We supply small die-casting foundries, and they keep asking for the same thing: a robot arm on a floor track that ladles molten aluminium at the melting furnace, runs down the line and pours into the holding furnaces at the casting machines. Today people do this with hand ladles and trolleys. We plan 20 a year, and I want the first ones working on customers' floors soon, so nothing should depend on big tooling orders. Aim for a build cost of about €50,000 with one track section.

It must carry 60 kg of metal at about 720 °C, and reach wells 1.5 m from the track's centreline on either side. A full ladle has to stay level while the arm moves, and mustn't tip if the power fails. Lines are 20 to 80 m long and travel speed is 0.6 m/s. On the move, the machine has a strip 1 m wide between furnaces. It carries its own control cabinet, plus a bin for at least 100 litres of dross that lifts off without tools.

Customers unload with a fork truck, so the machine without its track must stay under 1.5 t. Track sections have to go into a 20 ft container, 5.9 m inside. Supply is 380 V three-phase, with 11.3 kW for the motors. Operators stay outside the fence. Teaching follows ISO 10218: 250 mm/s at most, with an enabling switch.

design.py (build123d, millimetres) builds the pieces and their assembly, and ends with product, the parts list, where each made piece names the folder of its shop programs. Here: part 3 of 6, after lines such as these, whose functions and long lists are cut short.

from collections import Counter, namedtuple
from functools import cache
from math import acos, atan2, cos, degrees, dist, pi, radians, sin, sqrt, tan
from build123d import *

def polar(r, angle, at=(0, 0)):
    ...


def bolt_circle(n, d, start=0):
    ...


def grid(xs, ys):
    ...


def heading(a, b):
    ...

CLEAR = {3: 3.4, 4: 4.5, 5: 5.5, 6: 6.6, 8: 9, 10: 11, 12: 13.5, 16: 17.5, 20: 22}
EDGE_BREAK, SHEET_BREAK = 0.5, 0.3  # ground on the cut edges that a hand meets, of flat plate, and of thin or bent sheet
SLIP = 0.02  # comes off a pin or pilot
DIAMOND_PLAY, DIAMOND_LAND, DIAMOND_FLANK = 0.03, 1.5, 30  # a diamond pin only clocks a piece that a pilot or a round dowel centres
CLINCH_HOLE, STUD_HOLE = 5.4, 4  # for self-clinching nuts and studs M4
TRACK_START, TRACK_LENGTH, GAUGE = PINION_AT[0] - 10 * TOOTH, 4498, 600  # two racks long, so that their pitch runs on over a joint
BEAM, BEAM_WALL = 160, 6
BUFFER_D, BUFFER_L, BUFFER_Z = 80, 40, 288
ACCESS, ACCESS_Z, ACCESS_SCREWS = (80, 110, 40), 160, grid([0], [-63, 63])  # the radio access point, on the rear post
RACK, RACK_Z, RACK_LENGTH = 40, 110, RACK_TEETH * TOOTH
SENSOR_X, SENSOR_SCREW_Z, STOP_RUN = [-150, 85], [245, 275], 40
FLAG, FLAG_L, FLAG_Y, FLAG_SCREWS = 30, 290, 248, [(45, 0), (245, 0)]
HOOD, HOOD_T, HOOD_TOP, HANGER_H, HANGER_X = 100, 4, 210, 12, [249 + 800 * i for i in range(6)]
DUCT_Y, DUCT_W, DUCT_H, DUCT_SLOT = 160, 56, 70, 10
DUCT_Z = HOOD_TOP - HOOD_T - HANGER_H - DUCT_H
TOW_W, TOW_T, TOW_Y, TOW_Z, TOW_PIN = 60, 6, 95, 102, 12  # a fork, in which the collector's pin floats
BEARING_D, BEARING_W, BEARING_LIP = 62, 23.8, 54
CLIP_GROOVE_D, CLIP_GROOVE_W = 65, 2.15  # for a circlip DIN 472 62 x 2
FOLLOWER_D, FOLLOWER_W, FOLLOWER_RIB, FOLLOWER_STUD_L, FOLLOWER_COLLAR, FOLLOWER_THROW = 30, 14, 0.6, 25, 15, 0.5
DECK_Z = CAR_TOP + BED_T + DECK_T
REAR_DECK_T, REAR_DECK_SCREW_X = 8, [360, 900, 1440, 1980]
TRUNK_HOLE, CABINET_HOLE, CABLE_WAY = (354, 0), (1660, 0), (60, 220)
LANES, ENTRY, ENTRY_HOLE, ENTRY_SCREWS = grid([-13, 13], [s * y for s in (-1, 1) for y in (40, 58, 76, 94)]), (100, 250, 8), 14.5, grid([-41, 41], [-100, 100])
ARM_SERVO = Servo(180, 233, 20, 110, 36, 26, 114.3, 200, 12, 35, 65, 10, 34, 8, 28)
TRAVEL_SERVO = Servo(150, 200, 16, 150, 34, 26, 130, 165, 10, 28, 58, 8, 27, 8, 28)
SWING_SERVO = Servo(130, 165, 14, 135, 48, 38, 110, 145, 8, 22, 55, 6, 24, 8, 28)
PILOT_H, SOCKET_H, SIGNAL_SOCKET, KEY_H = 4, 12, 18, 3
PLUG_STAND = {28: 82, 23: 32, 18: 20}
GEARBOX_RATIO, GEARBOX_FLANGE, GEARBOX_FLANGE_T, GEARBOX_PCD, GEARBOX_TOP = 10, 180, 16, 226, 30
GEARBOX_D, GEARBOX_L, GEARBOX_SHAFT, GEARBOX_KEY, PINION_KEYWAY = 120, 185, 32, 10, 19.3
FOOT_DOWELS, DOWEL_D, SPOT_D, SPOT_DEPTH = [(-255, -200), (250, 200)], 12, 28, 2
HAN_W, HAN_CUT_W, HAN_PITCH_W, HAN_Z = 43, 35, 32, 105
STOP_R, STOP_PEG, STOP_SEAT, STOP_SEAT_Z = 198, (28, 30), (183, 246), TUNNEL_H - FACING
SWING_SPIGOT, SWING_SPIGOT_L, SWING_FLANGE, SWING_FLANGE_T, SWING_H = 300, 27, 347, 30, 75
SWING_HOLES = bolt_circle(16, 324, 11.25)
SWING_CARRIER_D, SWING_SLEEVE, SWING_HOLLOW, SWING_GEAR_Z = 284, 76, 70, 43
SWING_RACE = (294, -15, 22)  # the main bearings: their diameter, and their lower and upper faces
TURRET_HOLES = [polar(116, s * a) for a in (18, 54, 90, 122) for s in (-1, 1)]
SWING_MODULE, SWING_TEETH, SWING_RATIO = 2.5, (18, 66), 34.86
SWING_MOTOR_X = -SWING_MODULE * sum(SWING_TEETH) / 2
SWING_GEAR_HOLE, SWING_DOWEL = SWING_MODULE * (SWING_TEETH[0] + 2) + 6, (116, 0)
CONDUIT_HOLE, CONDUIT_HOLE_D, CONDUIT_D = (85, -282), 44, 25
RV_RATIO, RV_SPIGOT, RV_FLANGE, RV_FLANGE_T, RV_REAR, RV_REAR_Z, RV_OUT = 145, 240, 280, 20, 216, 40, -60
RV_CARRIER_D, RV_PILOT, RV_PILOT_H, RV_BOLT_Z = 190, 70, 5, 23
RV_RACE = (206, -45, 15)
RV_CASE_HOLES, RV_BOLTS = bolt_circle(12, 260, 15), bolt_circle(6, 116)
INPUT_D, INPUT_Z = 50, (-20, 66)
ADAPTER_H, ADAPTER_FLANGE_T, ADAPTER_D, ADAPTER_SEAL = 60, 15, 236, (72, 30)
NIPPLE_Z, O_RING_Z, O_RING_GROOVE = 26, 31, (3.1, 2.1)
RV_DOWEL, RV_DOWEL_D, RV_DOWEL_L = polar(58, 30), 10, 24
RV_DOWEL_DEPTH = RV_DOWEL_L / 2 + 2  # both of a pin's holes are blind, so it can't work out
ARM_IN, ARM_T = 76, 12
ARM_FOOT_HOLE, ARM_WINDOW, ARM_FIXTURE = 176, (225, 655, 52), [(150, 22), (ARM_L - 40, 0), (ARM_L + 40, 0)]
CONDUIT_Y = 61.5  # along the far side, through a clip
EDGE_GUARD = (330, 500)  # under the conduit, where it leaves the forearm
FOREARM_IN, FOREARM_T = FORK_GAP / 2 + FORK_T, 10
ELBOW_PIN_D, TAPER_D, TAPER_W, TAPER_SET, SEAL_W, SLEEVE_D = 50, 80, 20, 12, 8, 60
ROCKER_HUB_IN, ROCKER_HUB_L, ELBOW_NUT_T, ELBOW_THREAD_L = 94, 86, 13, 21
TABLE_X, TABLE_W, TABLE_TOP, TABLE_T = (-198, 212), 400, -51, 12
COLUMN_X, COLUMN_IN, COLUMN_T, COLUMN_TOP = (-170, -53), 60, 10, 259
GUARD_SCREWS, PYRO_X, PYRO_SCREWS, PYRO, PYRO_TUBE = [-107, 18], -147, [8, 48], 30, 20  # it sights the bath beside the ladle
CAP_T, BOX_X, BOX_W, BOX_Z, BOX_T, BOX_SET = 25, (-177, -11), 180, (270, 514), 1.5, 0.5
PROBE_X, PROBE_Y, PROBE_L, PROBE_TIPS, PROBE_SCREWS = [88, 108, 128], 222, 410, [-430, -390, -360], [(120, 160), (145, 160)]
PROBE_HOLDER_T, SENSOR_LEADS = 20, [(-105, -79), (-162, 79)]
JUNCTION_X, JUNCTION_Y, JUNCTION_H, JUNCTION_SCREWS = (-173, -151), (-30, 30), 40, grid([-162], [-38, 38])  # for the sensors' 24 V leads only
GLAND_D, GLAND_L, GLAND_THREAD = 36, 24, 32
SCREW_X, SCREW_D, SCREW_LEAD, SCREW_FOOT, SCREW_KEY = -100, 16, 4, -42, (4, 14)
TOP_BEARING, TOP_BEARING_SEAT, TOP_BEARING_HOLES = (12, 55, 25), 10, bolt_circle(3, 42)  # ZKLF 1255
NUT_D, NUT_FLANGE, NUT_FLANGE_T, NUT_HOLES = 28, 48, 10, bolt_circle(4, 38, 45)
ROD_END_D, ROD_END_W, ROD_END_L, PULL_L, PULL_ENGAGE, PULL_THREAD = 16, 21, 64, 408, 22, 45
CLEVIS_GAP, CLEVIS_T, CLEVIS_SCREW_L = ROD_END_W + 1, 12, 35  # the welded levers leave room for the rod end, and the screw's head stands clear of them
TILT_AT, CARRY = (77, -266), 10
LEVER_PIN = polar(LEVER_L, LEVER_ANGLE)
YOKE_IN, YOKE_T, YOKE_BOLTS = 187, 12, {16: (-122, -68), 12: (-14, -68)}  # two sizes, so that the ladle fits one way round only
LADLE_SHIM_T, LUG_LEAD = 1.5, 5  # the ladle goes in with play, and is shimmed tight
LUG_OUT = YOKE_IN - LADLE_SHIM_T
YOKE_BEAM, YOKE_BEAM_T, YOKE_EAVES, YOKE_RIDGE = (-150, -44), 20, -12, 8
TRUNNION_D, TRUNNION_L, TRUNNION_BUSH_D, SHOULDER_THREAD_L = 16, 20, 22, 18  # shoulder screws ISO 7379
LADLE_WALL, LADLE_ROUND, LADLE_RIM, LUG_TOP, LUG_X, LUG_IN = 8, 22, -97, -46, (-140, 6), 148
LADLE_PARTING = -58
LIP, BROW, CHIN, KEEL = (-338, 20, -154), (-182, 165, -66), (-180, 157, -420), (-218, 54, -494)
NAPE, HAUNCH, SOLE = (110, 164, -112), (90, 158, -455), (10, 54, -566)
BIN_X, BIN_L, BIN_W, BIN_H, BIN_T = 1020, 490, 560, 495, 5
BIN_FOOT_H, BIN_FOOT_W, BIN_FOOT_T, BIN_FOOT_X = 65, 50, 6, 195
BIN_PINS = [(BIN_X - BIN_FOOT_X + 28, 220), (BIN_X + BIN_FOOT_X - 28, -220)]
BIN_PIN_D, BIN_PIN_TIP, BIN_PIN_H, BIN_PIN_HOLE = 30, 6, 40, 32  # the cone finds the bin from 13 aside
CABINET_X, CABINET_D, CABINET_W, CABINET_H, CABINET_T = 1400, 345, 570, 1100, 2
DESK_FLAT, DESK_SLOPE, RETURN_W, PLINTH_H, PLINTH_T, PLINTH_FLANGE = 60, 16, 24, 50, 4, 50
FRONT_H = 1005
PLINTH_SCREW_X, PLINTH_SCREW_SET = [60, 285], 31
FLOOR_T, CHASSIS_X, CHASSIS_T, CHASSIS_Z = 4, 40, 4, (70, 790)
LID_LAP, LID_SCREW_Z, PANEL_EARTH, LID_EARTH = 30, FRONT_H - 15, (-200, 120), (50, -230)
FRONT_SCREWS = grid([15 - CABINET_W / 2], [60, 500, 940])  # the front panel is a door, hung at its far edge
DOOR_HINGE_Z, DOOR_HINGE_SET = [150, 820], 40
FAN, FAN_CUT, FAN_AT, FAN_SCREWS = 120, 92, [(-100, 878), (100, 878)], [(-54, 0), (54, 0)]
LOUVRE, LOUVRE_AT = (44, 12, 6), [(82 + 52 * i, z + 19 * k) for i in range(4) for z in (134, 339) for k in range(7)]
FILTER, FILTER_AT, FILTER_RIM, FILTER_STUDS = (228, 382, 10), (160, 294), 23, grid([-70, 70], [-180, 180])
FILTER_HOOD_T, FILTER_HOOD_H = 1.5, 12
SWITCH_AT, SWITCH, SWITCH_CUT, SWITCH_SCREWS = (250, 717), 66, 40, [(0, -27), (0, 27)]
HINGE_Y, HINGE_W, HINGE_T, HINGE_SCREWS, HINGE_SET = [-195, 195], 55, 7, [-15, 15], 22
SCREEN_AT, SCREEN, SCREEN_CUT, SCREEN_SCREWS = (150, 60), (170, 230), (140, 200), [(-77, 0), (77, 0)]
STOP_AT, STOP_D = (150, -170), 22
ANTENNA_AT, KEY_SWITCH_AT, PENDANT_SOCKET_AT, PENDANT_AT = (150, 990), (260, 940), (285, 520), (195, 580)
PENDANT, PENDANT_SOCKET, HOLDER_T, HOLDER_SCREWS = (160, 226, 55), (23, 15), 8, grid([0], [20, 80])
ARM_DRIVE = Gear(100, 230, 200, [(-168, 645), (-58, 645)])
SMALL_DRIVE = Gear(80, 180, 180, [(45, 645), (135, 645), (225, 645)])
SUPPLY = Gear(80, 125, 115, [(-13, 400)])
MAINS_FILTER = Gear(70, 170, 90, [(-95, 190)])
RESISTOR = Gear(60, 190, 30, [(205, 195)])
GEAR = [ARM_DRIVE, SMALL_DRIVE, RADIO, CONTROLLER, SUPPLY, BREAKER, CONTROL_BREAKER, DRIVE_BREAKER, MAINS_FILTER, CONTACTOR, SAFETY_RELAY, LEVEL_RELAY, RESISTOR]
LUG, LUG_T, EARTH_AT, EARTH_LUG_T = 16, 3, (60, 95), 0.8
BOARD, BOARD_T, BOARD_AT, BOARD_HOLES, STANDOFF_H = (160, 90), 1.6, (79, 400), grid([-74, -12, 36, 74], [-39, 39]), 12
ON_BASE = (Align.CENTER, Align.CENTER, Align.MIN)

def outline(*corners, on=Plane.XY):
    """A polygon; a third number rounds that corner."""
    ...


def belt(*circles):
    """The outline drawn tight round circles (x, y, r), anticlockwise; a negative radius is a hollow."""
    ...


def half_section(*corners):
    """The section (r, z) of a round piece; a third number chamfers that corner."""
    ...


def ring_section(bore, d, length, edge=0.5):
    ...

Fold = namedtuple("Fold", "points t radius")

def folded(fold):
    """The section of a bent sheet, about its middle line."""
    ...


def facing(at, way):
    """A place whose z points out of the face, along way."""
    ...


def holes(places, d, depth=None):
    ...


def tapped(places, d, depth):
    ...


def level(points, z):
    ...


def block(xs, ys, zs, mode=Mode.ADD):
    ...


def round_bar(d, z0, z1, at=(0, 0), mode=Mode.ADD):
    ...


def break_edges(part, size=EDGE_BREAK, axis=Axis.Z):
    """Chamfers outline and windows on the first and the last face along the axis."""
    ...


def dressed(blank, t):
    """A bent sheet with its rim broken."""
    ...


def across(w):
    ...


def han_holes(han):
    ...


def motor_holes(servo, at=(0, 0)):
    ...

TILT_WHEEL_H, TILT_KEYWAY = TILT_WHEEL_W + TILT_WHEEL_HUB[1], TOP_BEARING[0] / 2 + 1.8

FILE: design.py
def make_yoke_beam():
    with BuildPart() as part:
        low = YOKE_BEAM[1]
        extrude(outline((-YOKE_IN, low), (YOKE_IN, low), (YOKE_IN, YOKE_EAVES), (40, YOKE_RIDGE), (-40, YOKE_RIDGE), (-YOKE_IN, YOKE_EAVES)), YOKE_BEAM_T)
        break_edges(part)
    return part.part


def lever(hole):
    x, low = YOKE_BEAM
    with BuildPart() as part:
        extrude(belt((*LEVER_PIN, 19), (x + YOKE_BEAM_T + 4, YOKE_RIDGE - 4, 4), (x + YOKE_BEAM_T + 4, low + 4, 4), (-60, low + 6, 6)), CLEVIS_T)
        holes([LEVER_PIN], hole)
    return part.part


def make_plain_lever():
    return lever(ROD_END_D)


def make_tapped_lever():
    return lever(12)


def mirrored(point):
    return (point[0], -point[1], point[2])


@cache
def ladle_body(inset):
    """The faceted bowl with its rounded edges, inset from the outside, before the rim is cut."""
    sides = [(BROW, CHIN, NAPE), (LIP, BROW, CHIN), (LIP, CHIN, KEEL), (CHIN, KEEL, SOLE)]
    ends = [(a, mirrored(a), b) for a, b in ((LIP, KEEL), (KEEL, SOLE), (SOLE, HAUNCH), (HAUNCH, NAPE))]
    middle = Vector(-80, 0, -250)
    with BuildPart() as part:
        block((-600, 300), (-300, 300), (-700, 0))
        for a, b, c in [map(Vector, facet) for facet in sides + [tuple(map(mirrored, f)) for f in sides] + ends]:
            normal = (b - a).cross(c - a)
            outward = normal if normal.dot(a - middle) > 0 else -normal
            split(bisect_by=Plane(origin=a, z_dir=outward).offset(-LADLE_ROUND), keep=Keep.BOTTOM)
        offset(amount=LADLE_ROUND - inset, kind=Kind.ARC)
    return part.part


def on_yoke(x, z):
    """A point of the yoke, in the ladle's x and z."""
    return polar(z, 90 - CARRY, polar(x, -CARRY))


RIM = [polar(-40, heading(LIP[::2], BROW[::2]), LIP[::2]), on_yoke(-168, LADLE_RIM), on_yoke(170, LADLE_RIM)]


def ladle_lugs(stock=0):
    front, rear = (on_yoke(x, LUG_TOP) for x in LUG_X)
    with BuildPart() as part:
        widest = [(rear[0] + 1, LADLE_PARTING), on_yoke(LUG_X[1] + 8, -135), on_yoke(LUG_X[0] + 26, -135), (front[0] - 2, LADLE_PARTING)]
        extrude(outline((*front, 8), (*rear, 6), *widest, on=Plane.XZ.offset(LUG_IN)), LUG_OUT - LUG_IN + stock, dir=(0, -1, 0))
        x, z = on_yoke(0, LADLE_RIM + 5)
        along = polar(1, 90 - CARRY)
        split(bisect_by=Plane(origin=(x, -LUG_OUT, z), z_dir=(along[0], 1.3, along[1])), keep=Keep.TOP)
        x, z = on_yoke(0, LUG_TOP - LUG_LEAD)
        split(bisect_by=Plane(origin=(x, -LUG_OUT, z), z_dir=(along[0], -1, along[1])), keep=Keep.BOTTOM)
        mirror(about=Plane.XZ)
    return part.part


def make_ladle():
    outside, inside, lugs = ladle_body(0), ladle_body(LADLE_WALL), ladle_lugs()
    with BuildPart() as part:
        add(outside)
        add(inside, mode=Mode.SUBTRACT)
        extrude(outline(*RIM, (300, 100), (-700, 100), (-700, RIM[0][1]), on=Plane.XZ), 300, both=True, mode=Mode.SUBTRACT)
        add(lugs)
        for d, bolt in YOKE_BOLTS.items():
            x, z = on_yoke(*bolt)
            tapped([facing((x, s * LUG_OUT, z), (0, s, 0)) for s in (-1, 1)], d, 20)
    return part.part


# ---------------------------------------------------------------- bin

BIN_HALF = ((BIN_L - BIN_T) / 2, (BIN_W - BIN_T) / 2)
BIN_FOLD = Fold([(-BIN_HALF[0], BIN_HALF[1] - BIN_T / 2), (-BIN_HALF[0], -BIN_HALF[1]), (BIN_HALF[0] + BIN_T / 2, -BIN_HALF[1])], BIN_T, 6)


def bin_wall_blank():
    with BuildPart() as part:
        extrude(folded(BIN_FOLD), BIN_H)
    return part.part


def make_bin_wall():
    return dressed(bin_wall_blank(), BIN_T)


def make_bin_floor():
    with BuildPart() as part:
        with BuildSketch():
            RectangleRounded(BIN_L - 2 * BIN_T, BIN_W - 2 * BIN_T, 7)
        extrude(amount=BIN_T)
    return part.part


def make_bin_foot():
    w, h, t = BIN_FOOT_W, BIN_FOOT_H, BIN_FOOT_T
    with BuildPart() as part:
        extrude(outline((0, 0), (w, 0), (w, t), (t, t), (t, h), (0, h), on=Plane.YZ), BIN_W / 2 - 10, both=True)
        break_edges(part, axis=Axis.X)
        holes([(-BIN_PINS[0][1], BIN_PINS[0][0] - BIN_X + BIN_FOOT_X)], BIN_PIN_HOLE)
    return part.part


def make_bin_pin():
    r, stem = BIN_PIN_D / 2, DOWEL_D / 2
    with BuildPart() as part:
        revolve(half_section((0, -REAR_DECK_T), (stem, -REAR_DECK_T, 0.5), (stem, 0), (r, 0), (r, BIN_FOOT_T + 2), (BIN_PIN_TIP / 2, BIN_PIN_H), (0, BIN_PIN_H)))
    return part.part


# ---------------------------------------------------------------- cabinet

SHELL_X, SHELL_Y = (CABINET_T / 2, CABINET_D - CABINET_T / 2), (CABINET_W - CABINET_T) / 2
SHELL_HALF = [(SHELL_X[0], -SHELL_Y), (SHELL_X[1], -SHELL_Y), (SHELL_X[1], RETURN_W - CABINET_W / 2)]
SHELL_FOLD = Fold([(x, -y) for x, y in reversed(SHELL_HALF)] + SHELL_HALF, CABINET_T, 2.5)
HINGE_HOLES = [y + k for y in HINGE_Y for k in HINGE_SCREWS]
DOOR_HOLES = [z + k for z in DOOR_HINGE_Z for k in HINGE_SCREWS]
DESK_KNEE = (DESK_FLAT, CABINET_H)


def cabinet_walls():
    """Back and sides in one, with a return at the front for the front panel's screws."""
    slope_end = (CABINET_D - 8, CABINET_H - (CABINET_D - 8 - DESK_FLAT) * tan(radians(DESK_SLOPE)))
    with BuildPart() as part:
        extrude(folded(SHELL_FOLD), CABINET_H)
        desk = outline(DESK_KNEE, slope_end, (slope_end[0], FRONT_H), (CABINET_D + 1, FRONT_H), (CABINET_D + 1, CABINET_H + 1), (DESK_FLAT, CABINET_H + 1), on=Plane.XZ)
        extrude(desk, CABINET_W, both=True, mode=Mode.SUBTRACT)
        block((0, CABINET_T), across(CABINET_W - 20), (2 - PLINTH_H, 0))  # skirt
        with BuildSketch(Plane.XZ):
            with Locations(FILTER_AT), Locations(*FILTER_STUDS):
                Circle(STUD_HOLE / 2)
        extrude(amount=CABINET_W, both=True, mode=Mode.SUBTRACT)
        with BuildSketch(Plane.XZ):
            with Locations(ANTENNA_AT, KEY_SWITCH_AT, PENDANT_SOCKET_AT):
                Circle(STOP_D / 2 + 0.25)
            with Locations(PENDANT_AT), Locations(*HOLDER_SCREWS):
                Circle(CLEAR[4] / 2)
        extrude(amount=-CABINET_W, mode=Mode.SUBTRACT)
        with BuildSketch(Plane.XZ):
            with Locations(SWITCH_AT):
                RectangleRounded(SWITCH_CUT, SWITCH_CUT, 2)
                with Locations(*SWITCH_SCREWS):
                    Circle(CLEAR[4] / 2)
        extrude(amount=CABINET_W, mode=Mode.SUBTRACT)
        with BuildSketch(Plane.YZ):
            with Locations(*FAN_AT):
                RectangleRounded(FAN_CUT, FAN_CUT, 2)
                with Locations(*FAN_SCREWS):
                    Circle(CLEAR[4] / 2)
            with Locations(*grid(HINGE_HOLES, [CABINET_H - HINGE_SET])):
                Circle(CLEAR[4] / 2)
        extrude(amount=CABINET_T, mode=Mode.SUBTRACT)
        holes([facing((CABINET_D, y, z), (1, 0, 0)) for y, z in FRONT_SCREWS], CLINCH_HOLE, CABINET_T)
        holes([facing((CABINET_D - DOOR_HINGE_SET, CABINET_W / 2, z), (0, 1, 0)) for z in DOOR_HOLES], CLINCH_HOLE, CABINET_T)
    return part.part


def louvre_form():
    """The hood of a louvre, on the wall z = 0; it is open at -y."""
    length, w, h = LOUVRE
    with BuildPart() as part:
        extrude(outline((-w / 2, 0), (w / 2, 0), (-w / 2, h), on=Plane.YZ), length / 2, both=True)
        for s in (-1, 1):
            split(bisect_by=Plane(origin=(s * length / 2, 0, 0), z_dir=(s, 0, 1)), keep=Keep.BOTTOM)
    return part.part


def on_wall(s, x, z):
    """A place on the outside of the cabinet's near (-1) or far (1) side, with its y up."""
    return Plane(origin=(x, s * CABINET_W / 2, z), x_dir=(-s, 0, 0), z_dir=(0, s, 0)).location


LOUVRES = [on_wall(s, x, z) for s in (-1, 1) for x, z in LOUVRE_AT]


def make_cabinet_shell():
    walls, form = dressed(cabinet_walls(), CABINET_T), louvre_form()
    with BuildPart() as part:
        add(walls)
        with Locations(*LOUVRES):
            add(form)
        with Locations(*[place * Pos(0, 0, -CABINET_T) for place in LOUVRES]):
            add(form, mode=Mode.SUBTRACT)
    return part.part


HOOD_HALF = [(FILTER[1] / 2 - FILTER_RIM, FILTER_HOOD_H + FILTER_HOOD_T / 2), (FILTER[1] / 2 - FILTER_RIM, FILTER_HOOD_T / 2), (FILTER[1] / 2, FILTER_HOOD_T / 2)]
FILTER_HOOD_FOLD = Fold([(-x, y) for x, y in reversed(HOOD_HALF)] + HOOD_HALF, FILTER_HOOD_T, 1.5)


def make_filter_hood():
    with BuildPart() as part:
        extrude(folded(FILTER_HOOD_FOLD), FILTER[0] / 2, both=True)
        holes([facing((z, FILTER_HOOD_T, x), (0, 1, 0)) for x, z in FILTER_STUDS], CLEAR[5], FILTER_HOOD_T)
    return part.part


FLOOR_SCREWS = grid(PLINTH_SCREW_X, across(CABINET_W - PLINTH_T - 2 * PLINTH_SCREW_SET))

def make_cabinet_floor():
    with BuildPart() as part:
        with BuildSketch():
            with Locations((CABINET_D / 2, 0)):
                RectangleRounded(CABINET_D - 2 * CABINET_T, CABINET_W - 2 * CABINET_T, 4)
            with Locations((CABINET_HOLE[0] - CABINET_X, CABINET_HOLE[1])):
                RectangleRounded(*CABLE_WAY, 15, mode=Mode.SUBTRACT)
        extrude(amount=FLOOR_T)
        holes(FLOOR_SCREWS, CLEAR[8])
        holes([(CABINET_HOLE[0] - CABINET_X + x, y) for x, y in ENTRY_SCREWS], 4)
    return part.part


def gear_screws(gear):
    return [(y, z + s * (gear.h + LUG) / 2) for y, z in gear.places for s in (-1, 1)]


GEAR_SCREWS = [hole for gear in GEAR for hole in gear_screws(gear)]
EARTHED = [hole for gear in (MAINS_FILTER, SUPPLY, ARM_DRIVE, SMALL_DRIVE, RESISTOR) for hole in gear_screws(gear)[::2]]
BOARD_POSTS = [(BOARD_AT[0] - y, BOARD_AT[1] + x) for x, y in BOARD_HOLES]  # the board stands upright


def make_chassis():
    with BuildPart() as part:
        block(across(CABINET_W - 2 * CABINET_T), CHASSIS_Z, (0, CHASSIS_T))
        holes(GEAR_SCREWS + [EARTH_AT], 4)
        holes(BOARD_POSTS, 3)
    return part.part


def make_front_panel():
    with BuildPart() as part:
        with BuildSketch():
            RectangleRounded(CABINET_W - 6, FRONT_H, 4, align=(Align.CENTER, Align.MIN))
        extrude(amount=CABINET_T)
        break_edges(part, SHEET_BREAK)
        holes(FRONT_SCREWS, CLEAR[4])
        holes([(0, LID_SCREW_Z), *grid([CABINET_W / 2 - DOOR_HINGE_SET], DOOR_HOLES)], CLINCH_HOLE)
        holes([PANEL_EARTH], STUD_HOLE)
    return part.part


LID_KNEE = (DESK_FLAT + CABINET_T / 2 * tan(radians(DESK_SLOPE / 2)) + 0.5, CABINET_H + CABINET_T / 2)
LID_NOSE = polar((CABINET_D + 1.5 * CABINET_T - LID_KNEE[0]) / cos(radians(DESK_SLOPE)), -DESK_SLOPE, LID_KNEE)
LID_FOLD = Fold([(0, LID_KNEE[1]), LID_KNEE, LID_NOSE, (LID_NOSE[0], FRONT_H - LID_LAP)], CABINET_T, 2.5)
DESK = Plane(origin=polar(CABINET_T / 2, 90 - DESK_SLOPE, LID_KNEE), x_dir=polar(1, -DESK_SLOPE), z_dir=polar(1, 90 - DESK_SLOPE))


def cabinet_lid_blank():
    with BuildPart() as part:
        extrude(folded(LID_FOLD), CABINET_W / 2, both=True)
        with BuildSketch(DESK):
            with Locations(SCREEN_AT):
                RectangleRounded(*SCREEN_CUT, 2)
                with Locations(*SCREEN_SCREWS):
                    Circle(CLEAR[4] / 2)
            with Locations(STOP_AT):
                Circle(STOP_D / 2 + 0.25)
            with Locations(LID_EARTH):
                Circle(STUD_HOLE / 2)
        extrude(amount=-CABINET_T, mode=Mode.SUBTRACT)
        holes([facing((HINGE_SET, CABINET_H + CABINET_T, z), (0, 1, 0)) for z in HINGE_HOLES], CLEAR[4], CABINET_T)
        holes([facing((CABINET_D + 2 * CABINET_T, LID_SCREW_Z, 0), (1, 0, 0))], CLEAR[4], CABINET_T)
    return part.part


def make_cabinet_lid():
    return dressed(cabinet_lid_blank(), CABINET_T)


PLINTH_FOLD = Fold([(-PLINTH_FLANGE, PLINTH_H - PLINTH_T / 2), (0, PLINTH_H - PLINTH_T / 2), (0, PLINTH_T / 2), (PLINTH_FLANGE, PLINTH_T / 2)], PLINTH_T, 4)


def plinth_blank():
    places = [x - CABINET_D / 2 for x in PLINTH_SCREW_X]
    with BuildPart() as part:
        extrude(folded(PLINTH_FOLD), CABINET_D / 2 - 4, both=True)
        holes([facing((-PLINTH_SCREW_SET, PLINTH_H, z), (0, 1, 0)) for z in places], CLEAR[8], PLINTH_T)
        holes([facing((PLINTH_SCREW_SET, PLINTH_T, z), (0, 1, 0)) for z in places], CLEAR[8], PLINTH_T)
    return part.part


def make_plinth_rail():
    return dressed(plinth_blank(), PLINTH_T)


def make_brake_board():
    with BuildPart() as part:
        with BuildSketch():
            Rectangle(*BOARD)
        extrude(amount=BOARD_T)
        holes(BOARD_HOLES, 3.2)
    return part.part


# ---------------------------------------------------------------- bought parts, to their catalogue sizes

KEY_SIZE = {3: 2.5, 4: 3, 5: 4, 6: 5, 8: 6, 10: 8, 12: 10, 16: 14, 20: 12}
HEAD_D = {3: 5.5, 4: 7, 5: 8.5, 6: 10, 8: 13, 10: 16, 12: 18, 16: 24}


def socket(size, z, depth):
    with BuildSketch(Plane.XY.offset(z)) as sketch:
        RegularPolygon(size / 2, 6, major_radius=False)
    extrude(sketch.sketch, -depth, mode=Mode.SUBTRACT)


@cache
def cap_screw(d, length):
    """ISO 4762"""
    with BuildPart() as part:
        revolve(half_section((0, -length), (d / 2, -length, 0.5), (d / 2, 0), (HEAD_D[d] / 2, 0), (HEAD_D[d] / 2, d, d / 10), (0, d)))
        socket(KEY_SIZE[d], d, 0.55 * d)
    return part.part


@cache
def flat_screw(d, length):
    """ISO 10642"""
    with BuildPart() as part:
        revolve(half_section((0, -length), (d / 2, -length, 0.5), (d / 2, -0.62 * d), (1.12 * d, 0), (0, 0)))
        socket(KEY_SIZE[d - 2], 0, 0.44 * d)
    return part.part


@cache
def button_screw(d, length):
    """ISO 7380"""
    r, h = {4: 3.8, 5: 4.75, 6: 5.25, 8: 7}[d], 0.55 * d
    with BuildPart() as part:
        revolve(half_section((0, -length), (d / 2, -length, 0.5), (d / 2, 0), (r, 0), (r, 0.15 * h), (0.8 * r, 0.6 * h), (0.45 * r, h), (0, h)))
        socket(0.6 * d, h, 0.35 * d)
    return part.part


def flanged_screw(length):
    """ISO 7380-2 M6"""
    screw = button_screw(6, length)
    with BuildPart() as part:
        add(screw)
        round_bar(13.6, 0, 1.2)
    return part.part


def hex_screw(d, length, flats, height):
    """ISO 4017"""
    with BuildPart() as part:
        with BuildSketch():
            RegularPolygon(flats / 2, 6, major_radius=False)
        extrude(amount=height)
        revolve(half_section((0, -length), (d / 2, -length, 1), (d / 2, 0), (0, 0)))
    return part.part


def set_screw(d, length):
    """ISO 4026"""
    with BuildPart() as part:
        revolve(half_section((0, -length), (d / 2, -length, 0.15 * d), (d / 2, 0), (0, 0)))
        socket(d / 2, 0, 0.4 * d)
    return part.part


def shoulder_screw(d, length, thread=12, thread_length=SHOULDER_THREAD_L):
    """ISO 7379"""
    with BuildPart() as part:
        tip, r = -length - thread_length, d / 2 - 0.025
        revolve(half_section((0, tip), (thread / 2, tip, 1), (thread / 2, -length), (r, -length), (r, 0), (0.75 * d, 0), (0.75 * d, 0.65 * d, 1), (0, 0.65 * d)))
        socket(d / 2, 0.65 * d, 0.4 * d)
    return part.part


def hex_nut(d, flats, height):
    with BuildPart() as part:
        with BuildSketch():
            RegularPolygon(flats / 2, 6, major_radius=False)
            Circle(d / 2, mode=Mode.SUBTRACT)
        extrude(amount=height)
    return part.part


def lock_nut():
    """ISO 7040 M20"""
    nut = hex_nut(20, 30, 18)
    with BuildPart() as part:
        add(nut)
        revolve(half_section((10, 18), (14, 18), (12, 24), (10, 24)))
    return part.part


def clinch_nut():
    with BuildPart() as part:
        round_bar(7.9, 0, 2)
        round_bar(CLINCH_HOLE, -0.9, 0)
        holes([(0, 0)], 4)
    return part.part


def flange_nut():
    """DIN 6923 M12 x 1.5"""
    nut = hex_nut(12, 18, 12)
    with BuildPart() as part:
        add(nut)
        revolve(half_section((6, 0), (13, 0), (13, 1.8), (6, 4)))
    return part.part


def follower_stud():
    """KRE 30; z = 0 is the face that it bears on, and the origin is on the axis of its collar."""
    head, axis = -FOLLOWER_W - 2 * FOLLOWER_RIB, (FOLLOWER_THROW, 0)
    with BuildPart() as part:
        round_bar(FOLLOWER_COLLAR - SLIP, 0, 11)
        round_bar(12, 0, FOLLOWER_STUD_L, axis)
        round_bar(16, head, 0, axis)
        for z in (head, -FOLLOWER_RIB + 0.05):
            round_bar(23, z, z + FOLLOWER_RIB - 0.05, axis)
    return part.part


def stud(length):
    with BuildPart() as part:
        round_bar(STUD_HOLE, 0, length)
    return part.part


def ring(bore, d, length, edge=0.3):
    with BuildPart() as part:
        revolve(ring_section(bore, d, length, edge))
    return part.part


def race(bore, d, width, share, gap=0):
    r, ridge = (bore + share * (d - bore)) / 2 + gap, (d - bore) / 10
    return [(r, 0), (r, width / 4 - gap), (r + ridge, width / 4 - gap), (r + ridge, 0.75 * width + gap), (r, 0.75 * width + gap), (r, width)]


def inner_ring(bore, d, width, share=0.45):
    with BuildPart() as part:
        revolve(half_section((bore / 2, 0, 0.3), *race(bore, d, width, share), (bore / 2, width, 0.3)))
    return part.part


def outer_ring(bore, d, width, share=0.45):
    with BuildPart() as part:
        revolve(half_section((d / 2, width, 0.3), *reversed(race(bore, d, width, share, 0.05)), (d / 2, 0, 0.3)))
    return part.part


def taper_cone():
    """With its rollers; the large end is at the top."""
    with BuildPart() as part:
        revolve(half_section((ELBOW_PIN_D / 2, 0, 0.3), (32, 0), (37, TAPER_W), (ELBOW_PIN_D / 2, TAPER_W, 1)))
    return part.part


def taper_cup():
    with BuildPart() as part:
        revolve(half_section((32.02, 0), (TAPER_D / 2, 0, 1), (TAPER_D / 2, 15.5), (35.9, 15.5)))
    return part.part


def dowel(d, length):
    with BuildPart() as part:
        revolve(half_section((0, 0), (d / 2, 0, d / 10), (d / 2, length, d / 10), (0, length)))
    return part.part


def diamond_pin(d, length):
    """The lower half is pressed in; the upper half is relieved, and bears on two lands that face along y."""
    blank, r, land = dowel(d, length), (d - DIAMOND_PLAY) / 2, DIAMOND_LAND / 2
    y = sqrt(r**2 - land**2)
    waist, tip = land + y * tan(radians(DIAMOND_FLANK)), y + land / tan(radians(DIAMOND_FLANK))
    with BuildPart() as part:
        with BuildSketch():
            Polygon((waist, 0), (0, tip), (-waist, 0), (0, -tip), align=None)
            Circle(r, mode=Mode.INTERSECT)
        extrude(amount=length)
        round_bar(d, 0, length / 2)
        add(blank, mode=Mode.INTERSECT)
    return part.part


def circlip():
    with BuildPart() as part:
        round_bar(CLIP_GROOVE_D, 0, 2)
        round_bar(BEARING_LIP, 0, 2, (1, 0), Mode.SUBTRACT)
        block((0, CLIP_GROOVE_D), across(12), (0, 2), Mode.SUBTRACT)
    return part.part


def lip_seal(bore, d):
    with BuildPart() as part:
        revolve(half_section((bore / 2, 0), (d / 2, 0, 0.5), (d / 2, SEAL_W), (d / 2 - 2, SEAL_W), (d / 2 - 2, 2), (bore / 2 + 2, 2), (bore / 2 + 2, 6), (bore / 2, 6)))
    return part.part


def o_ring(bore, cord):
    with BuildPart() as part:
        Torus((bore + cord) / 2, cord / 2)
    return part.part


def bearing_nut():
    """KMK10; it is locked by a screw of its own."""
    with BuildPart() as part:
        r = (ELBOW_PIN_D - SLIP) / 2
        revolve(half_section((r, 0), (30.5, 0), (35, 3), (35, ELBOW_NUT_T), (r, ELBOW_NUT_T)))
        with PolarLocations(35, 4):
            Box(5, 6, 3 * ELBOW_NUT_T, mode=Mode.SUBTRACT)
    return part.part


def grease_nipple():
    with BuildPart() as part:
        revolve(half_section((0, -6), (3, -6), (3, 0), (4, 0), (4, 3), (2, 4), (2, 6), (3.2, 8), (2, 10), (0, 10)))
    return part.part


def buffer():
    with BuildPart() as part:
        revolve(half_section((0, -18), (6, -18), (6, 0), (BUFFER_D / 2, 0), (BUFFER_D / 2, BUFFER_L, 5), (0, BUFFER_L)))
    return part.part


def swing_stop():
    d, length = STOP_PEG
    with BuildPart() as part:
        revolve(half_section((0, -22), (8, -22, 1), (8, 0), (d / 2, 0), (d / 2, length, 2), (0, length)))
        socket(KEY_SIZE[12], length, 8)
    return part.part


def servo_section(servo):
    corner = servo.frame / sqrt(2)
    with BuildSketch() as sketch:
        Rectangle(servo.frame, servo.frame)
        with PolarLocations(corner, 4, 45):
            Circle(corner - servo.pcd / 2 + HEAD_D[servo.screw] / 2 + 2, mode=Mode.SUBTRACT)
        with PolarLocations(servo.frame / 2, 3):
            with GridLocations(0, servo.frame / 7, 1, 4):
                Rectangle(3, 3, mode=Mode.SUBTRACT)
    return sketch.sketch


def power_socket(servo):
    return Pos(0, -servo.frame / 2 - SOCKET_H, servo.stator - 24) * Rot(90, 0, 0)


def signal_socket(servo):
    return Pos(0, -servo.frame / 2 - SOCKET_H, servo.stator + servo.brake + servo.encoder / 2) * Rot(90, 0, 0)


def servo_stator(servo):
    """The flange face is z = 0, the shaft points to -z."""
    with BuildPart() as part:
        with BuildSketch():
            Rectangle(servo.frame, servo.frame)
            Circle(servo.corner / 2, mode=Mode.INTERSECT)
        extrude(amount=servo.flange)
        extrude(servo_section(servo), servo.stator)
        round_bar(servo.pilot - SLIP, -PILOT_H, 0)
        round_bar(servo.frame / 2 + 1, servo.flange + 4, servo.stator, mode=Mode.SUBTRACT)
        holes([(0, 0)], servo.shaft + 0.1)
        holes(motor_holes(servo), CLEAR[servo.screw])
        with Locations(power_socket(servo)):
            Cylinder(servo.socket / 2, SOCKET_H, align=(Align.CENTER, Align.CENTER, Align.MAX))
    return part.part


def servo_rotor(servo, collar=None):
    with BuildPart() as part:
        round_bar(servo.shaft, -servo.reach, servo.stator + servo.brake - 2)
        round_bar(servo.frame / 2, servo.flange + 4.2, servo.stator - 0.2)
        if collar:
            round_bar(collar[0], -collar[1], -PILOT_H - 0.2)
        block((0, servo.shaft / 2 + KEY_H - 0.3), across(servo.key - SLIP), (3 - servo.reach, 3 - servo.reach + servo.key_l))
        holes([facing((0, 0, -servo.reach), (0, 0, -1))], servo.tap, 20)
    return part.part


def servo_brake(servo):
    with BuildPart() as part:
        extrude(servo_section(servo).moved(Pos(0, 0, 1.5)), servo.brake - 1.5)
        round_bar(0.85 * servo.frame, 0, 1.5)
        round_bar(servo.shaft + 0.1, 0, servo.brake, mode=Mode.SUBTRACT)
    return part.part


def servo_encoder(servo):
    with BuildPart() as part:
        revolve(outline((0, 0), (0.38 * servo.frame, 0), (0.36 * servo.frame, servo.encoder, 3), (0, servo.encoder), on=Plane.XZ))
        with Locations(Pos(0, 0, -servo.stator - servo.brake) * signal_socket(servo)):
            Cylinder(SIGNAL_SOCKET / 2, servo.frame / 2, align=(Align.CENTER, Align.CENTER, Align.MAX))
    return part.part


def plug_tail(d):
    """Where the cable leaves an angled plug, along +x."""
    return (1.3 * d, 0, PLUG_STAND[d])


def angled_plug(d):
    """Keyed, with a coupling nut; z = 0 is the end of its socket."""
    with BuildPart() as part:
        with BuildLine(Plane.XZ) as path:
            FilletPolyline((0, 0), (0, PLUG_STAND[d]), plug_tail(d)[::2], radius=0.6 * d)
        with BuildSketch():
            Circle(0.45 * d)
        sweep(path=path.line)
        round_bar(d + 6, -10, 0.4 * PLUG_STAND[d])
        round_bar(d, -10, 0, mode=Mode.SUBTRACT)
    return part.part


def keyed_bore(servo, z0, z1):
    round_bar(servo.shaft, z0, z1, mode=Mode.SUBTRACT)
    block((0, servo.shaft / 2 + KEY_H), across(servo.key), (z0, z1), Mode.SUBTRACT)


def gearbox_housing():
    with BuildPart() as part:
        with BuildSketch():
            RectangleRounded(GEARBOX_FLANGE, GEARBOX_FLANGE, 8)
        extrude(amount=GEARBOX_FLANGE_T)
        with BuildSketch():
            Rectangle(TRAVEL_SERVO.frame, TRAVEL_SERVO.frame)
            Circle(TRAVEL_SERVO.corner / 2, mode=Mode.INTERSECT)
        extrude(amount=GEARBOX_TOP)
        revolve(half_section((0, -GEARBOX_L), (GEARBOX_D / 2 - SLIP, -GEARBOX_L, 4), (GEARBOX_D / 2 - SLIP, 0), (0, 0)))
        holes([(0, 0, GEARBOX_TOP)], TRAVEL_SERVO.pilot, PILOT_H + 1)
        holes([(0, 0)], 45.1)
        round_bar(55.2, -20.1, -5.9, mode=Mode.SUBTRACT)
        round_bar(96.2, -110.1, -39.9, mode=Mode.SUBTRACT)
        holes(bolt_circle(4, GEARBOX_PCD, 45), CLEAR[10])
        holes(level(motor_holes(TRAVEL_SERVO), GEARBOX_TOP), TRAVEL_SERVO.screw, 20)
    return part.part


def gearbox_input():
    with BuildPart() as part:
        round_bar(45, -36, GEARBOX_TOP - 10)
        round_bar(55, -20, -6)
        round_bar(12, -80, -36)  # sun gear
        keyed_bore(TRAVEL_SERVO, GEARBOX_TOP - TRAVEL_SERVO.reach, GEARBOX_TOP - 10)
    return part.part


def gearbox_output():
    shoulder = RACK_Z + RACK - DECK_Z
    tip = shoulder - RACK + 1
    with BuildPart() as part:
        round_bar(96, -110, -40)
        round_bar(45, shoulder, -110)
        round_bar(12.2, -81, -40, mode=Mode.SUBTRACT)
        round_bar(GEARBOX_SHAFT - SLIP, tip, shoulder)
        block((0, PINION_KEYWAY - 0.3), across(GEARBOX_KEY - SLIP), (tip + 2, shoulder))
        holes([facing((0, 0, tip), (0, 0, -1))], 10, 22)
    return part.part


def raceway(d, low, high):
    round_bar(d + 0.1, low - 0.02, high + 0.02, mode=Mode.SUBTRACT)


def swing_case():
    r = SWING_CARRIER_D / 2 + 0.1
    with BuildPart() as part:
        revolve(half_section((r, -SWING_SPIGOT_L), ((SWING_SPIGOT - SLIP) / 2, -SWING_SPIGOT_L, 1), ((SWING_SPIGOT - SLIP) / 2, 0), (SWING_FLANGE / 2, 0), (SWING_FLANGE / 2, SWING_FLANGE_T, 1), (152, SWING_FLANGE_T), (152, SWING_H - 6, 1), (r, SWING_H - 6)))
        raceway(*SWING_RACE)
        holes(SWING_HOLES, CLEAR[12])
    return part.part


def swing_carrier():
    with BuildPart() as part:
        round_bar(SWING_CARRIER_D, -SWING_SPIGOT_L, SWING_H)
        round_bar(*SWING_RACE)
        round_bar(SWING_MODULE * (SWING_TEETH[1] + 4), SWING_GEAR_Z - 0.1, SWING_H, mode=Mode.SUBTRACT)
        round_bar(SWING_MODULE * (SWING_TEETH[0] + 4), SWING_GEAR_Z - 18, SWING_H, (SWING_MOTOR_X, 0), Mode.SUBTRACT)
        revolve(half_section((0, 0), ((SWING_SLEEVE - SLIP) / 2, 0), ((SWING_SLEEVE - SLIP) / 2, SWING_H + 15, 1), (0, SWING_H + 15)))
        holes([(0, 0)], SWING_HOLLOW)
        holes(level(TURRET_HOLES, SWING_H), 16, 30)
        holes([(*SWING_DOWEL, SWING_H)], RV_DOWEL_D, RV_DOWEL_DEPTH)
    return part.part


def swing_pinion():
    with BuildPart() as part:
        round_bar(SWING_MODULE * SWING_TEETH[0] - 0.5, -SWING_SERVO.reach - 5, -27)
        keyed_bore(SWING_SERVO, -SWING_SERVO.reach, -27)
        holes([(0, 0)], CLEAR[8])
    return part.part


def rv_case():
    r, spigot, rear = RV_CARRIER_D / 2 + 0.1, (RV_SPIGOT - SLIP) / 2, (RV_REAR - SLIP) / 2
    low, high, floor = O_RING_Z - O_RING_GROOVE[0] / 2, O_RING_Z + O_RING_GROOVE[0] / 2, rear - O_RING_GROOVE[1]
    groove = [(rear, low), (floor, low), (floor, high), (rear, high)]
    with BuildPart() as part:
        revolve(half_section((r, RV_OUT + 5), (spigot, RV_OUT + 5, 1), (spigot, 0), (RV_FLANGE / 2, 0), (RV_FLANGE / 2, RV_FLANGE_T), (rear, RV_FLANGE_T), *groove, (rear, RV_REAR_Z, 1), (r, RV_REAR_Z)))
        raceway(*RV_RACE)
        holes(RV_CASE_HOLES, CLEAR[12])
    return part.part


def rv_carrier():
    with BuildPart() as part:
        round_bar(RV_CARRIER_D, RV_OUT, RV_REAR_Z)
        round_bar(*RV_RACE)
        round_bar(INPUT_D + 1, INPUT_Z[0] - 14, RV_REAR_Z, mode=Mode.SUBTRACT)
        round_bar(RV_PILOT, RV_OUT, RV_OUT + RV_PILOT_H + 1, mode=Mode.SUBTRACT)
        round_bar(RV_DOWEL_D, RV_OUT, RV_OUT + RV_DOWEL_DEPTH, RV_DOWEL, Mode.SUBTRACT)
        with Locations(*level(RV_BOLTS, RV_REAR_Z)):
            CounterBoreHole(CLEAR[16] / 2, 13, RV_REAR_Z - RV_BOLT_Z)
    return part.part


def rv_input():
    with BuildPart() as part:
        revolve(half_section((0, INPUT_Z[0]), (INPUT_D / 2, INPUT_Z[0], 3), (INPUT_D / 2, INPUT_Z[1]), (0, INPUT_Z[1])))
        keyed_bore(ARM_SERVO, RV_FLANGE_T + ADAPTER_H - ARM_SERVO.reach, INPUT_Z[1])
        holes([(0, 0)], CLEAR[8])
    return part.part


SCREW_SHOULDER = COLUMN_TOP + CAP_T - TOP_BEARING_SEAT
TILT_WHEEL_Z = SCREW_SHOULDER + TOP_BEARING[2]
SCREW_NUT_Z, SCREW_NUT_T = TILT_WHEEL_Z + TILT_WHEEL_H, 8
KEY_SEAT = Plane.YZ.offset(TOP_BEARING[0] / 2 - 2.5).location * Pos(0, TILT_WHEEL_Z + TILT_WHEEL_H / 2)


def parallel_key():
    """DIN 6885 A"""
    with BuildPart() as part:
        with BuildSketch():
            SlotOverall(SCREW_KEY[1], SCREW_KEY[0], rotation=90)
        extrude(amount=SCREW_KEY[0])
    return part.part


def ball_screw():
    """With a machined end, from the wrist pin's height."""
    top, end, key = TOP_BEARING[0] / 2, SCREW_NUT_Z + SCREW_NUT_T + 2, parallel_key()
    with BuildPart() as part:
        revolve(half_section((0, SCREW_FOOT), (SCREW_D / 2, SCREW_FOOT, 1), (SCREW_D / 2, SCREW_SHOULDER), (top, SCREW_SHOULDER), (top, end, 0.5), (0, end)))
        with Locations(KEY_SEAT):
            add(key, mode=Mode.SUBTRACT)
    return part.part


def screw_bearing_outer():
    blank = outer_ring(*TOP_BEARING, 0.25)
    with BuildPart() as part:
        add(blank)
        holes(TOP_BEARING_HOLES, CLEAR[6])
    return part.part


NUT_NIPPLE = facing((0, -NUT_FLANGE / 2, NUT_FLANGE_T / 2), (0, -1, 0))  # a grease gun reaches it through the near column's window


def ball_nut():
    with BuildPart() as part:
        with BuildSketch():
            Circle(NUT_FLANGE / 2)
            Rectangle(40, NUT_FLANGE, mode=Mode.INTERSECT)
        extrude(amount=NUT_FLANGE_T)
        round_bar(NUT_D - SLIP, -40, 0)
        holes([(0, 0)], SCREW_D + 0.1)
        holes(NUT_HOLES, CLEAR[5])
        holes([NUT_NIPPLE], 6, 8)
    return part.part


def rod_end():
    """SI 16, with its shank along +x."""
    with BuildPart() as part:
        round_bar(40, -7.5, 7.5)
        round_bar(24, *across(ROD_END_W))
        block((0, 30), across(20), across(15))
        with Locations(facing((26, 0, 0), (1, 0, 0))):
            Cylinder(11, ROD_END_L - 26, align=ON_BASE)
        holes([(0, 0)], ROD_END_D)
        holes([facing((ROD_END_L, 0, 0), (1, 0, 0))], 16, 30)
    return part.part


def pyrometer():
    """Looks down at the melt through its sight tube."""
    with BuildPart() as part:
        block(across(PYRO), across(PYRO), (0, 58))
        round_bar(18, 58, 82)
        round_bar(PYRO_TUBE + 4, TABLE_TOP + 4, 0)
        round_bar(PYRO_TUBE, TABLE_TOP + 4, TABLE_TOP + 18, mode=Mode.SUBTRACT)
        holes([facing((-PYRO / 2, 0, z), (-1, 0, 0)) for z in PYRO_SCREWS], CLEAR[4], PYRO)
    return part.part


def sight_tube():
    with BuildPart() as part:
        round_bar(PYRO_TUBE, -185, TABLE_TOP + 16)
        round_bar(PYRO_TUBE + 2, -185, -160)
        round_bar(12, -185, TABLE_TOP + 16, mode=Mode.SUBTRACT)
    return part.part


def probe_holder():
    with BuildPart() as part:
        block((PROBE_SCREWS[0][0] - 12, PROBE_SCREWS[1][0] + 12), (PROBE_SCREWS[0][1] - 12, PROBE_Y), (0, PROBE_HOLDER_T))
        block((PROBE_X[0] - 12, PROBE_SCREWS[1][0] + 12), (PROBE_Y - 16, PROBE_Y + 14), (0, PROBE_HOLDER_T))
        holes(grid(PROBE_X, [PROBE_Y]) + PROBE_SCREWS, CLEAR[6])
    return part.part


def junction_block():
    with BuildPart() as part:
        block(JUNCTION_X, JUNCTION_Y, (0, JUNCTION_H))
        block(JUNCTION_X, (JUNCTION_Y[0] - 15, JUNCTION_Y[1] + 15), (0, 4))
        holes(JUNCTION_SCREWS, CLEAR[4])
    return part.part


def conduit_gland():
    bore = CONDUIT_D / 2 + 0.3
    with BuildPart() as part:
        revolve(half_section((bore, -9), (GLAND_THREAD / 2, -9), (GLAND_THREAD / 2, 0), (GLAND_D / 2, 0), (GLAND_D / 2, GLAND_L, 2), (bore, GLAND_L)))
    return part.part


CLIP_EYE = (0, -ARM_FIXTURE[0][1], ARM_IN - CONDUIT_Y)


def conduit_clip():
    """The origin is its screw, on the face that it is screwed to."""
    _, y, z = CLIP_EYE
    with BuildPart() as part:
        block(across(16), (y - CONDUIT_D / 2 - 4, 7), (0, 2 * z))
        holes([facing(CLIP_EYE, (1, 0, 0))], CONDUIT_D + 0.6)
        holes([facing((0, 0, 0), (0, 0, -1))], 6, 14)
    return part.part


def edge_guard():
    """Clips over the edge y = 0 of a plate."""
    with BuildPart() as part:
        block(EDGE_GUARD, (-10, 3), across(FOREARM_T + 4))
        fillet(part.edges().filter_by(Axis.X).group_by(Axis.Y)[-1], 3)
        block(EDGE_GUARD, (-10, 0), across(FOREARM_T), Mode.SUBTRACT)
    return part.part


def cable_entry():
    """A split plate; its rubber inserts seal and grip the cables."""
    with BuildPart() as part:
        with BuildSketch():
            RectangleRounded(*ENTRY[:2], 8)
        extrude(amount=ENTRY[2])
        holes(LANES, ENTRY_HOLE)
        holes(ENTRY_SCREWS, CLEAR[4])
    return part.part


def threaded_rod(d, length):
    with BuildPart() as part:
        round_bar(d, -length, 0)
    return part.part


def travel_switch():
    """Inductive; it looks down at the flags."""
    with BuildPart() as part:
        block(across(30), (BEAM + FLAG + 5, SENSOR_SCREW_Z[1] + 15), (0, 30))
        holes(grid([0], SENSOR_SCREW_Z), CLEAR[5])
    return part.part


def conductor_rail():
    """The origin is under its slot. The end feed takes the foundry's supply, and has a socket for the cell's stop buttons and gate switches."""
    with BuildPart() as part:
        block((0, TRACK_LENGTH), across(DUCT_W), (0, DUCT_H))
        block((10, TRACK_LENGTH), across(DUCT_W - 12), (6, DUCT_H - 6), Mode.SUBTRACT)
        block((10, TRACK_LENGTH), across(DUCT_SLOT), (0, 6), Mode.SUBTRACT)
        for x in HANGER_X:
            block((x - 15, x + 15), across(DUCT_W), (DUCT_H, DUCT_H + HANGER_H))
        holes(level(grid(HANGER_X, [0]), DUCT_H + HANGER_H), 6, 11)
        block((TRACK_LENGTH - 110, TRACK_LENGTH), across(DUCT_W + 20), (-30, DUCT_H + 6))
        with Locations((TRACK_LENGTH - 25, -DUCT_W / 2 - 20, 0)):
            Cylinder(12, 20, rotation=(90, 0, 0))
    return part.part


def collector():
    pin = TOW_Z - DUCT_Z
    with BuildPart() as part:
        block(across(150), across(DUCT_W - 13), (6.02, DUCT_H - 6.5))
        block(across(100), across(DUCT_SLOT - 1), (-6, 7))
        block(across(100), across(50), (pin - 17, -6))
        with Locations(facing((0, 0, pin), (0, -1, 0))):
            Cylinder(TOW_PIN / 2, DUCT_Y - TOW_Y + 20, align=ON_BASE)
    return part.part


def han_socket(han):
    with BuildPart() as part:
        block(across(HAN_W), across(han.h), (0, 24))
        block(across(HAN_W), across(han.h + 20), (0, 5))
        block(across(HAN_W - 10), across(han.h - 20), (-14, 0))
        holes(han_holes(han), CLEAR[4])
    return part.part


def han_plug(han):
    with BuildPart() as part:
        with BuildSketch():
            RectangleRounded(HAN_W, han.h, 6)
        extrude(amount=62, taper=2)
    return part.part


def switchgear(gear):
    """A unit on the chassis: its case, two lugs and a row of terminals at top and bottom."""
    with BuildPart() as part:
        block(across(gear.w), across(gear.h), (0, gear.depth))
        block(across(min(gear.w, 30)), across(gear.h + 2 * LUG), (0, LUG_T))
        for s in (-1, 1):
            block(across(gear.w - 6), (s * gear.h / 2, s * (gear.h / 2 - 14)), (gear.depth - 12, gear.depth), Mode.SUBTRACT)
        holes(grid([0], across(gear.h + LUG)), CLEAR[4])
    return part.part


def standoff():
    with BuildPart() as part:
        with BuildSketch():
            RegularPolygon(2.75, 6, major_radius=False)
        extrude(amount=STANDOFF_H)
        round_bar(3, -5, 0)
        holes([(0, 0, STANDOFF_H)], 3, 8)
    return part.part


def filter_fan():
    with BuildPart() as part:
        with BuildSketch():
            RectangleRounded(FAN, FAN, 6)
        extrude(amount=14)
        block(across(FAN_CUT - 4), across(FAN_CUT - 4), (-50, 0))
        with Locations(*[Pos(0, 12 * i, 12) * Rot(-35, 0, 0) for i in range(-4, 5)]):
            Box(FAN - 24, 6, 12, mode=Mode.SUBTRACT)
        round_bar(FAN_CUT - 12, -50, 8, mode=Mode.SUBTRACT)
        round_bar(44, -40, 2)
        block(across(FAN_CUT - 6), across(6), (-30, -24))
        holes([facing((x, y, 0), (0, 0, -1)) for x, y in FAN_SCREWS], 4, 9)
    return part.part


def filter_cassette():
    w, h, t = FILTER
    with BuildPart() as part:
        block(across(w), across(h), (0, t))
        block(across(w - FILTER_RIM), across(h - 2 * FILTER_RIM), (t - 2, t), Mode.SUBTRACT)  # the mat, in its frame
        holes(FILTER_STUDS, CLEAR[5])
    return part.part


def access_point():
    w, h, depth = ACCESS
    with BuildPart() as part:
        with BuildSketch():
            RectangleRounded(w, h, 8)
        extrude(amount=depth)
        block(across(30), across(h + 2 * LUG), (0, LUG_T))
        with Locations(facing((w / 3, h / 2, depth / 2), (0, 1, 0))):
            Cylinder(6, 90, align=ON_BASE)
        holes(ACCESS_SCREWS, CLEAR[4])
    return part.part


def antenna():
    with BuildPart() as part:
        revolve(half_section((0, -18), (STOP_D / 2, -18), (STOP_D / 2, 0), (40, 0), (38, 28, 8), (0, 28)))
    return part.part


def key_switch():
    with BuildPart() as part:
        revolve(half_section((0, -45), (STOP_D / 2, -45), (STOP_D / 2, 0), (15, 0), (15, 14, 2), (0, 14)))
        block(across(2.5), across(22), (14, 38))
    return part.part


def pendant_socket():
    d, height = PENDANT_SOCKET
    with BuildPart() as part:
        revolve(half_section((0, -25), (STOP_D / 2, -25), (STOP_D / 2, 0), (15, 0), (15, 3), (d / 2, 3), (d / 2, height), (0, height)))
    return part.part


def pendant():
    """It stands on y = 0, with its back on z = 0."""
    w, h, t = PENDANT
    with BuildPart() as part:
        with BuildSketch():
            RectangleRounded(w, h, 20, align=(Align.CENTER, Align.MIN))
        extrude(amount=t)
        block(across(w - 40), (70, h - 50), (t - 1, t), Mode.SUBTRACT)  # screen
        round_bar(30, t, t + 16, (25 - w / 2, h - 25))  # stop button
        block((w / 2, w / 2 + 6), (h - 110, h - 40), (15, t - 15))  # enabling switch
        with Locations(facing((0, 0, t / 2), (0, -1, 0))):
            Cylinder(9, 30, align=ON_BASE)
    return part.part

def pendant_holder():
    w, _, t = PENDANT
    with BuildPart() as part:
        block(across(w + 9), (-4, 100), (0, HOLDER_T + t + 5))
        block(across(w + 1), (0, 100), (HOLDER_T, HOLDER_T + t + 1), Mode.SUBTRACT)
        block(across(30), (-4, 100), (HOLDER_T, HOLDER_T + t + 5), Mode.SUBTRACT)
        holes(HOLDER_SCREWS, 4)
    return part.part


def main_switch():
    with BuildPart() as part:
        with BuildSketch():
            RectangleRounded(SWITCH, SWITCH, 6)
        extrude(amount=12)
        block(across(SWITCH_CUT - 3), across(SWITCH_CUT - 3), (-60, 0))
        holes([facing((x, y, 0), (0, 0, -1)) for x, y in SWITCH_SCREWS], 4, 9)
    return part.part


def switch_handle():
    with BuildPart() as part:
        round_bar(46, 0, 8)
        with BuildSketch():
            SlotOverall(58, 14, rotation=90)
        extrude(amount=26)
    return part.part


def touch_panel():
    with BuildPart() as part:
        with BuildSketch():
            RectangleRounded(*SCREEN, 6)
        extrude(amount=10)
        block(across(SCREEN_CUT[0] - 3), across(SCREEN_CUT[1] - 3), (-36, 0))
        block(across(SCREEN_CUT[0] - 10), across(SCREEN_CUT[1] - 10), (9, 10), Mode.SUBTRACT)
        holes([facing((x, y, 0), (0, 0, -1)) for x, y in SCREEN_SCREWS], 4, 8)
    return part.part


def stop_button():
    with BuildPart() as part:
        revolve(half_section((0, -45), (STOP_D / 2, -45), (STOP_D / 2, 0), (15, 0), (15, 10), (10, 10), (10, 18), (20, 18), (20, 32, 5), (0, 32)))
    return part.part


def corner_hinge(reach, d):
    """The origin is the cabinet's edge."""
    with BuildPart() as part:
        block((-HINGE_T, 0), across(HINGE_W), (-reach - 10, CABINET_T + HINGE_T))
        block((0, reach + 10), across(HINGE_W), (CABINET_T, CABINET_T + HINGE_T))
        with Locations(Pos(-HINGE_T, 0, CABINET_T + HINGE_T - 2) * Rot(90, 0, 0)):
            Cylinder(HINGE_T - 1, HINGE_W)
        holes([facing((0, y, -reach), (1, 0, 0)) for y in HINGE_SCREWS], d, HINGE_T)
        holes([facing((reach, y, CABINET_T), (0, 0, -1)) for y in HINGE_SCREWS], d, HINGE_T)
    return part.part


def earth_lug():
    """A ring lug with a serrated face; its barrel points to -y."""
    with BuildPart() as part:
        round_bar(9, 0, EARTH_LUG_T)
        block(across(5), (-20, 0), (0, EARTH_LUG_T))
        block(across(5), (-20, -10), (0, 5))
        holes([(0, 0)], CLEAR[4])
    return part.part


def earth_bar():
    with BuildPart() as part:
        block(across(150), across(12), (0, 8))
        holes([(0, 0)], CLEAR[4])
    return part.part


# ---------------------------------------------------------------- where everything stands

OVER, ROUND, UPRIGHT = Rot(180, 0, 0), Rot(0, 180, 0), Rot(90, 0, 0)


def side(at, angle=0):
    """A place in the arm's plane: x along the angle, z toward the near side."""
    return Plane(origin=(at[0], 0, at[1]), x_dir=(cos(radians(angle)), 0, sin(radians(angle))), z_dir=(0, -1, 0)).location


def shifted(a, b):
    return (a[0] + b[0], a[1] + b[1])


def up(frame, z):
    return frame * Pos(0, 0, z)


def outward(frame, z):
    """A near and a far place, both facing out."""
    return [up(frame, z), up(frame * OVER, z)]
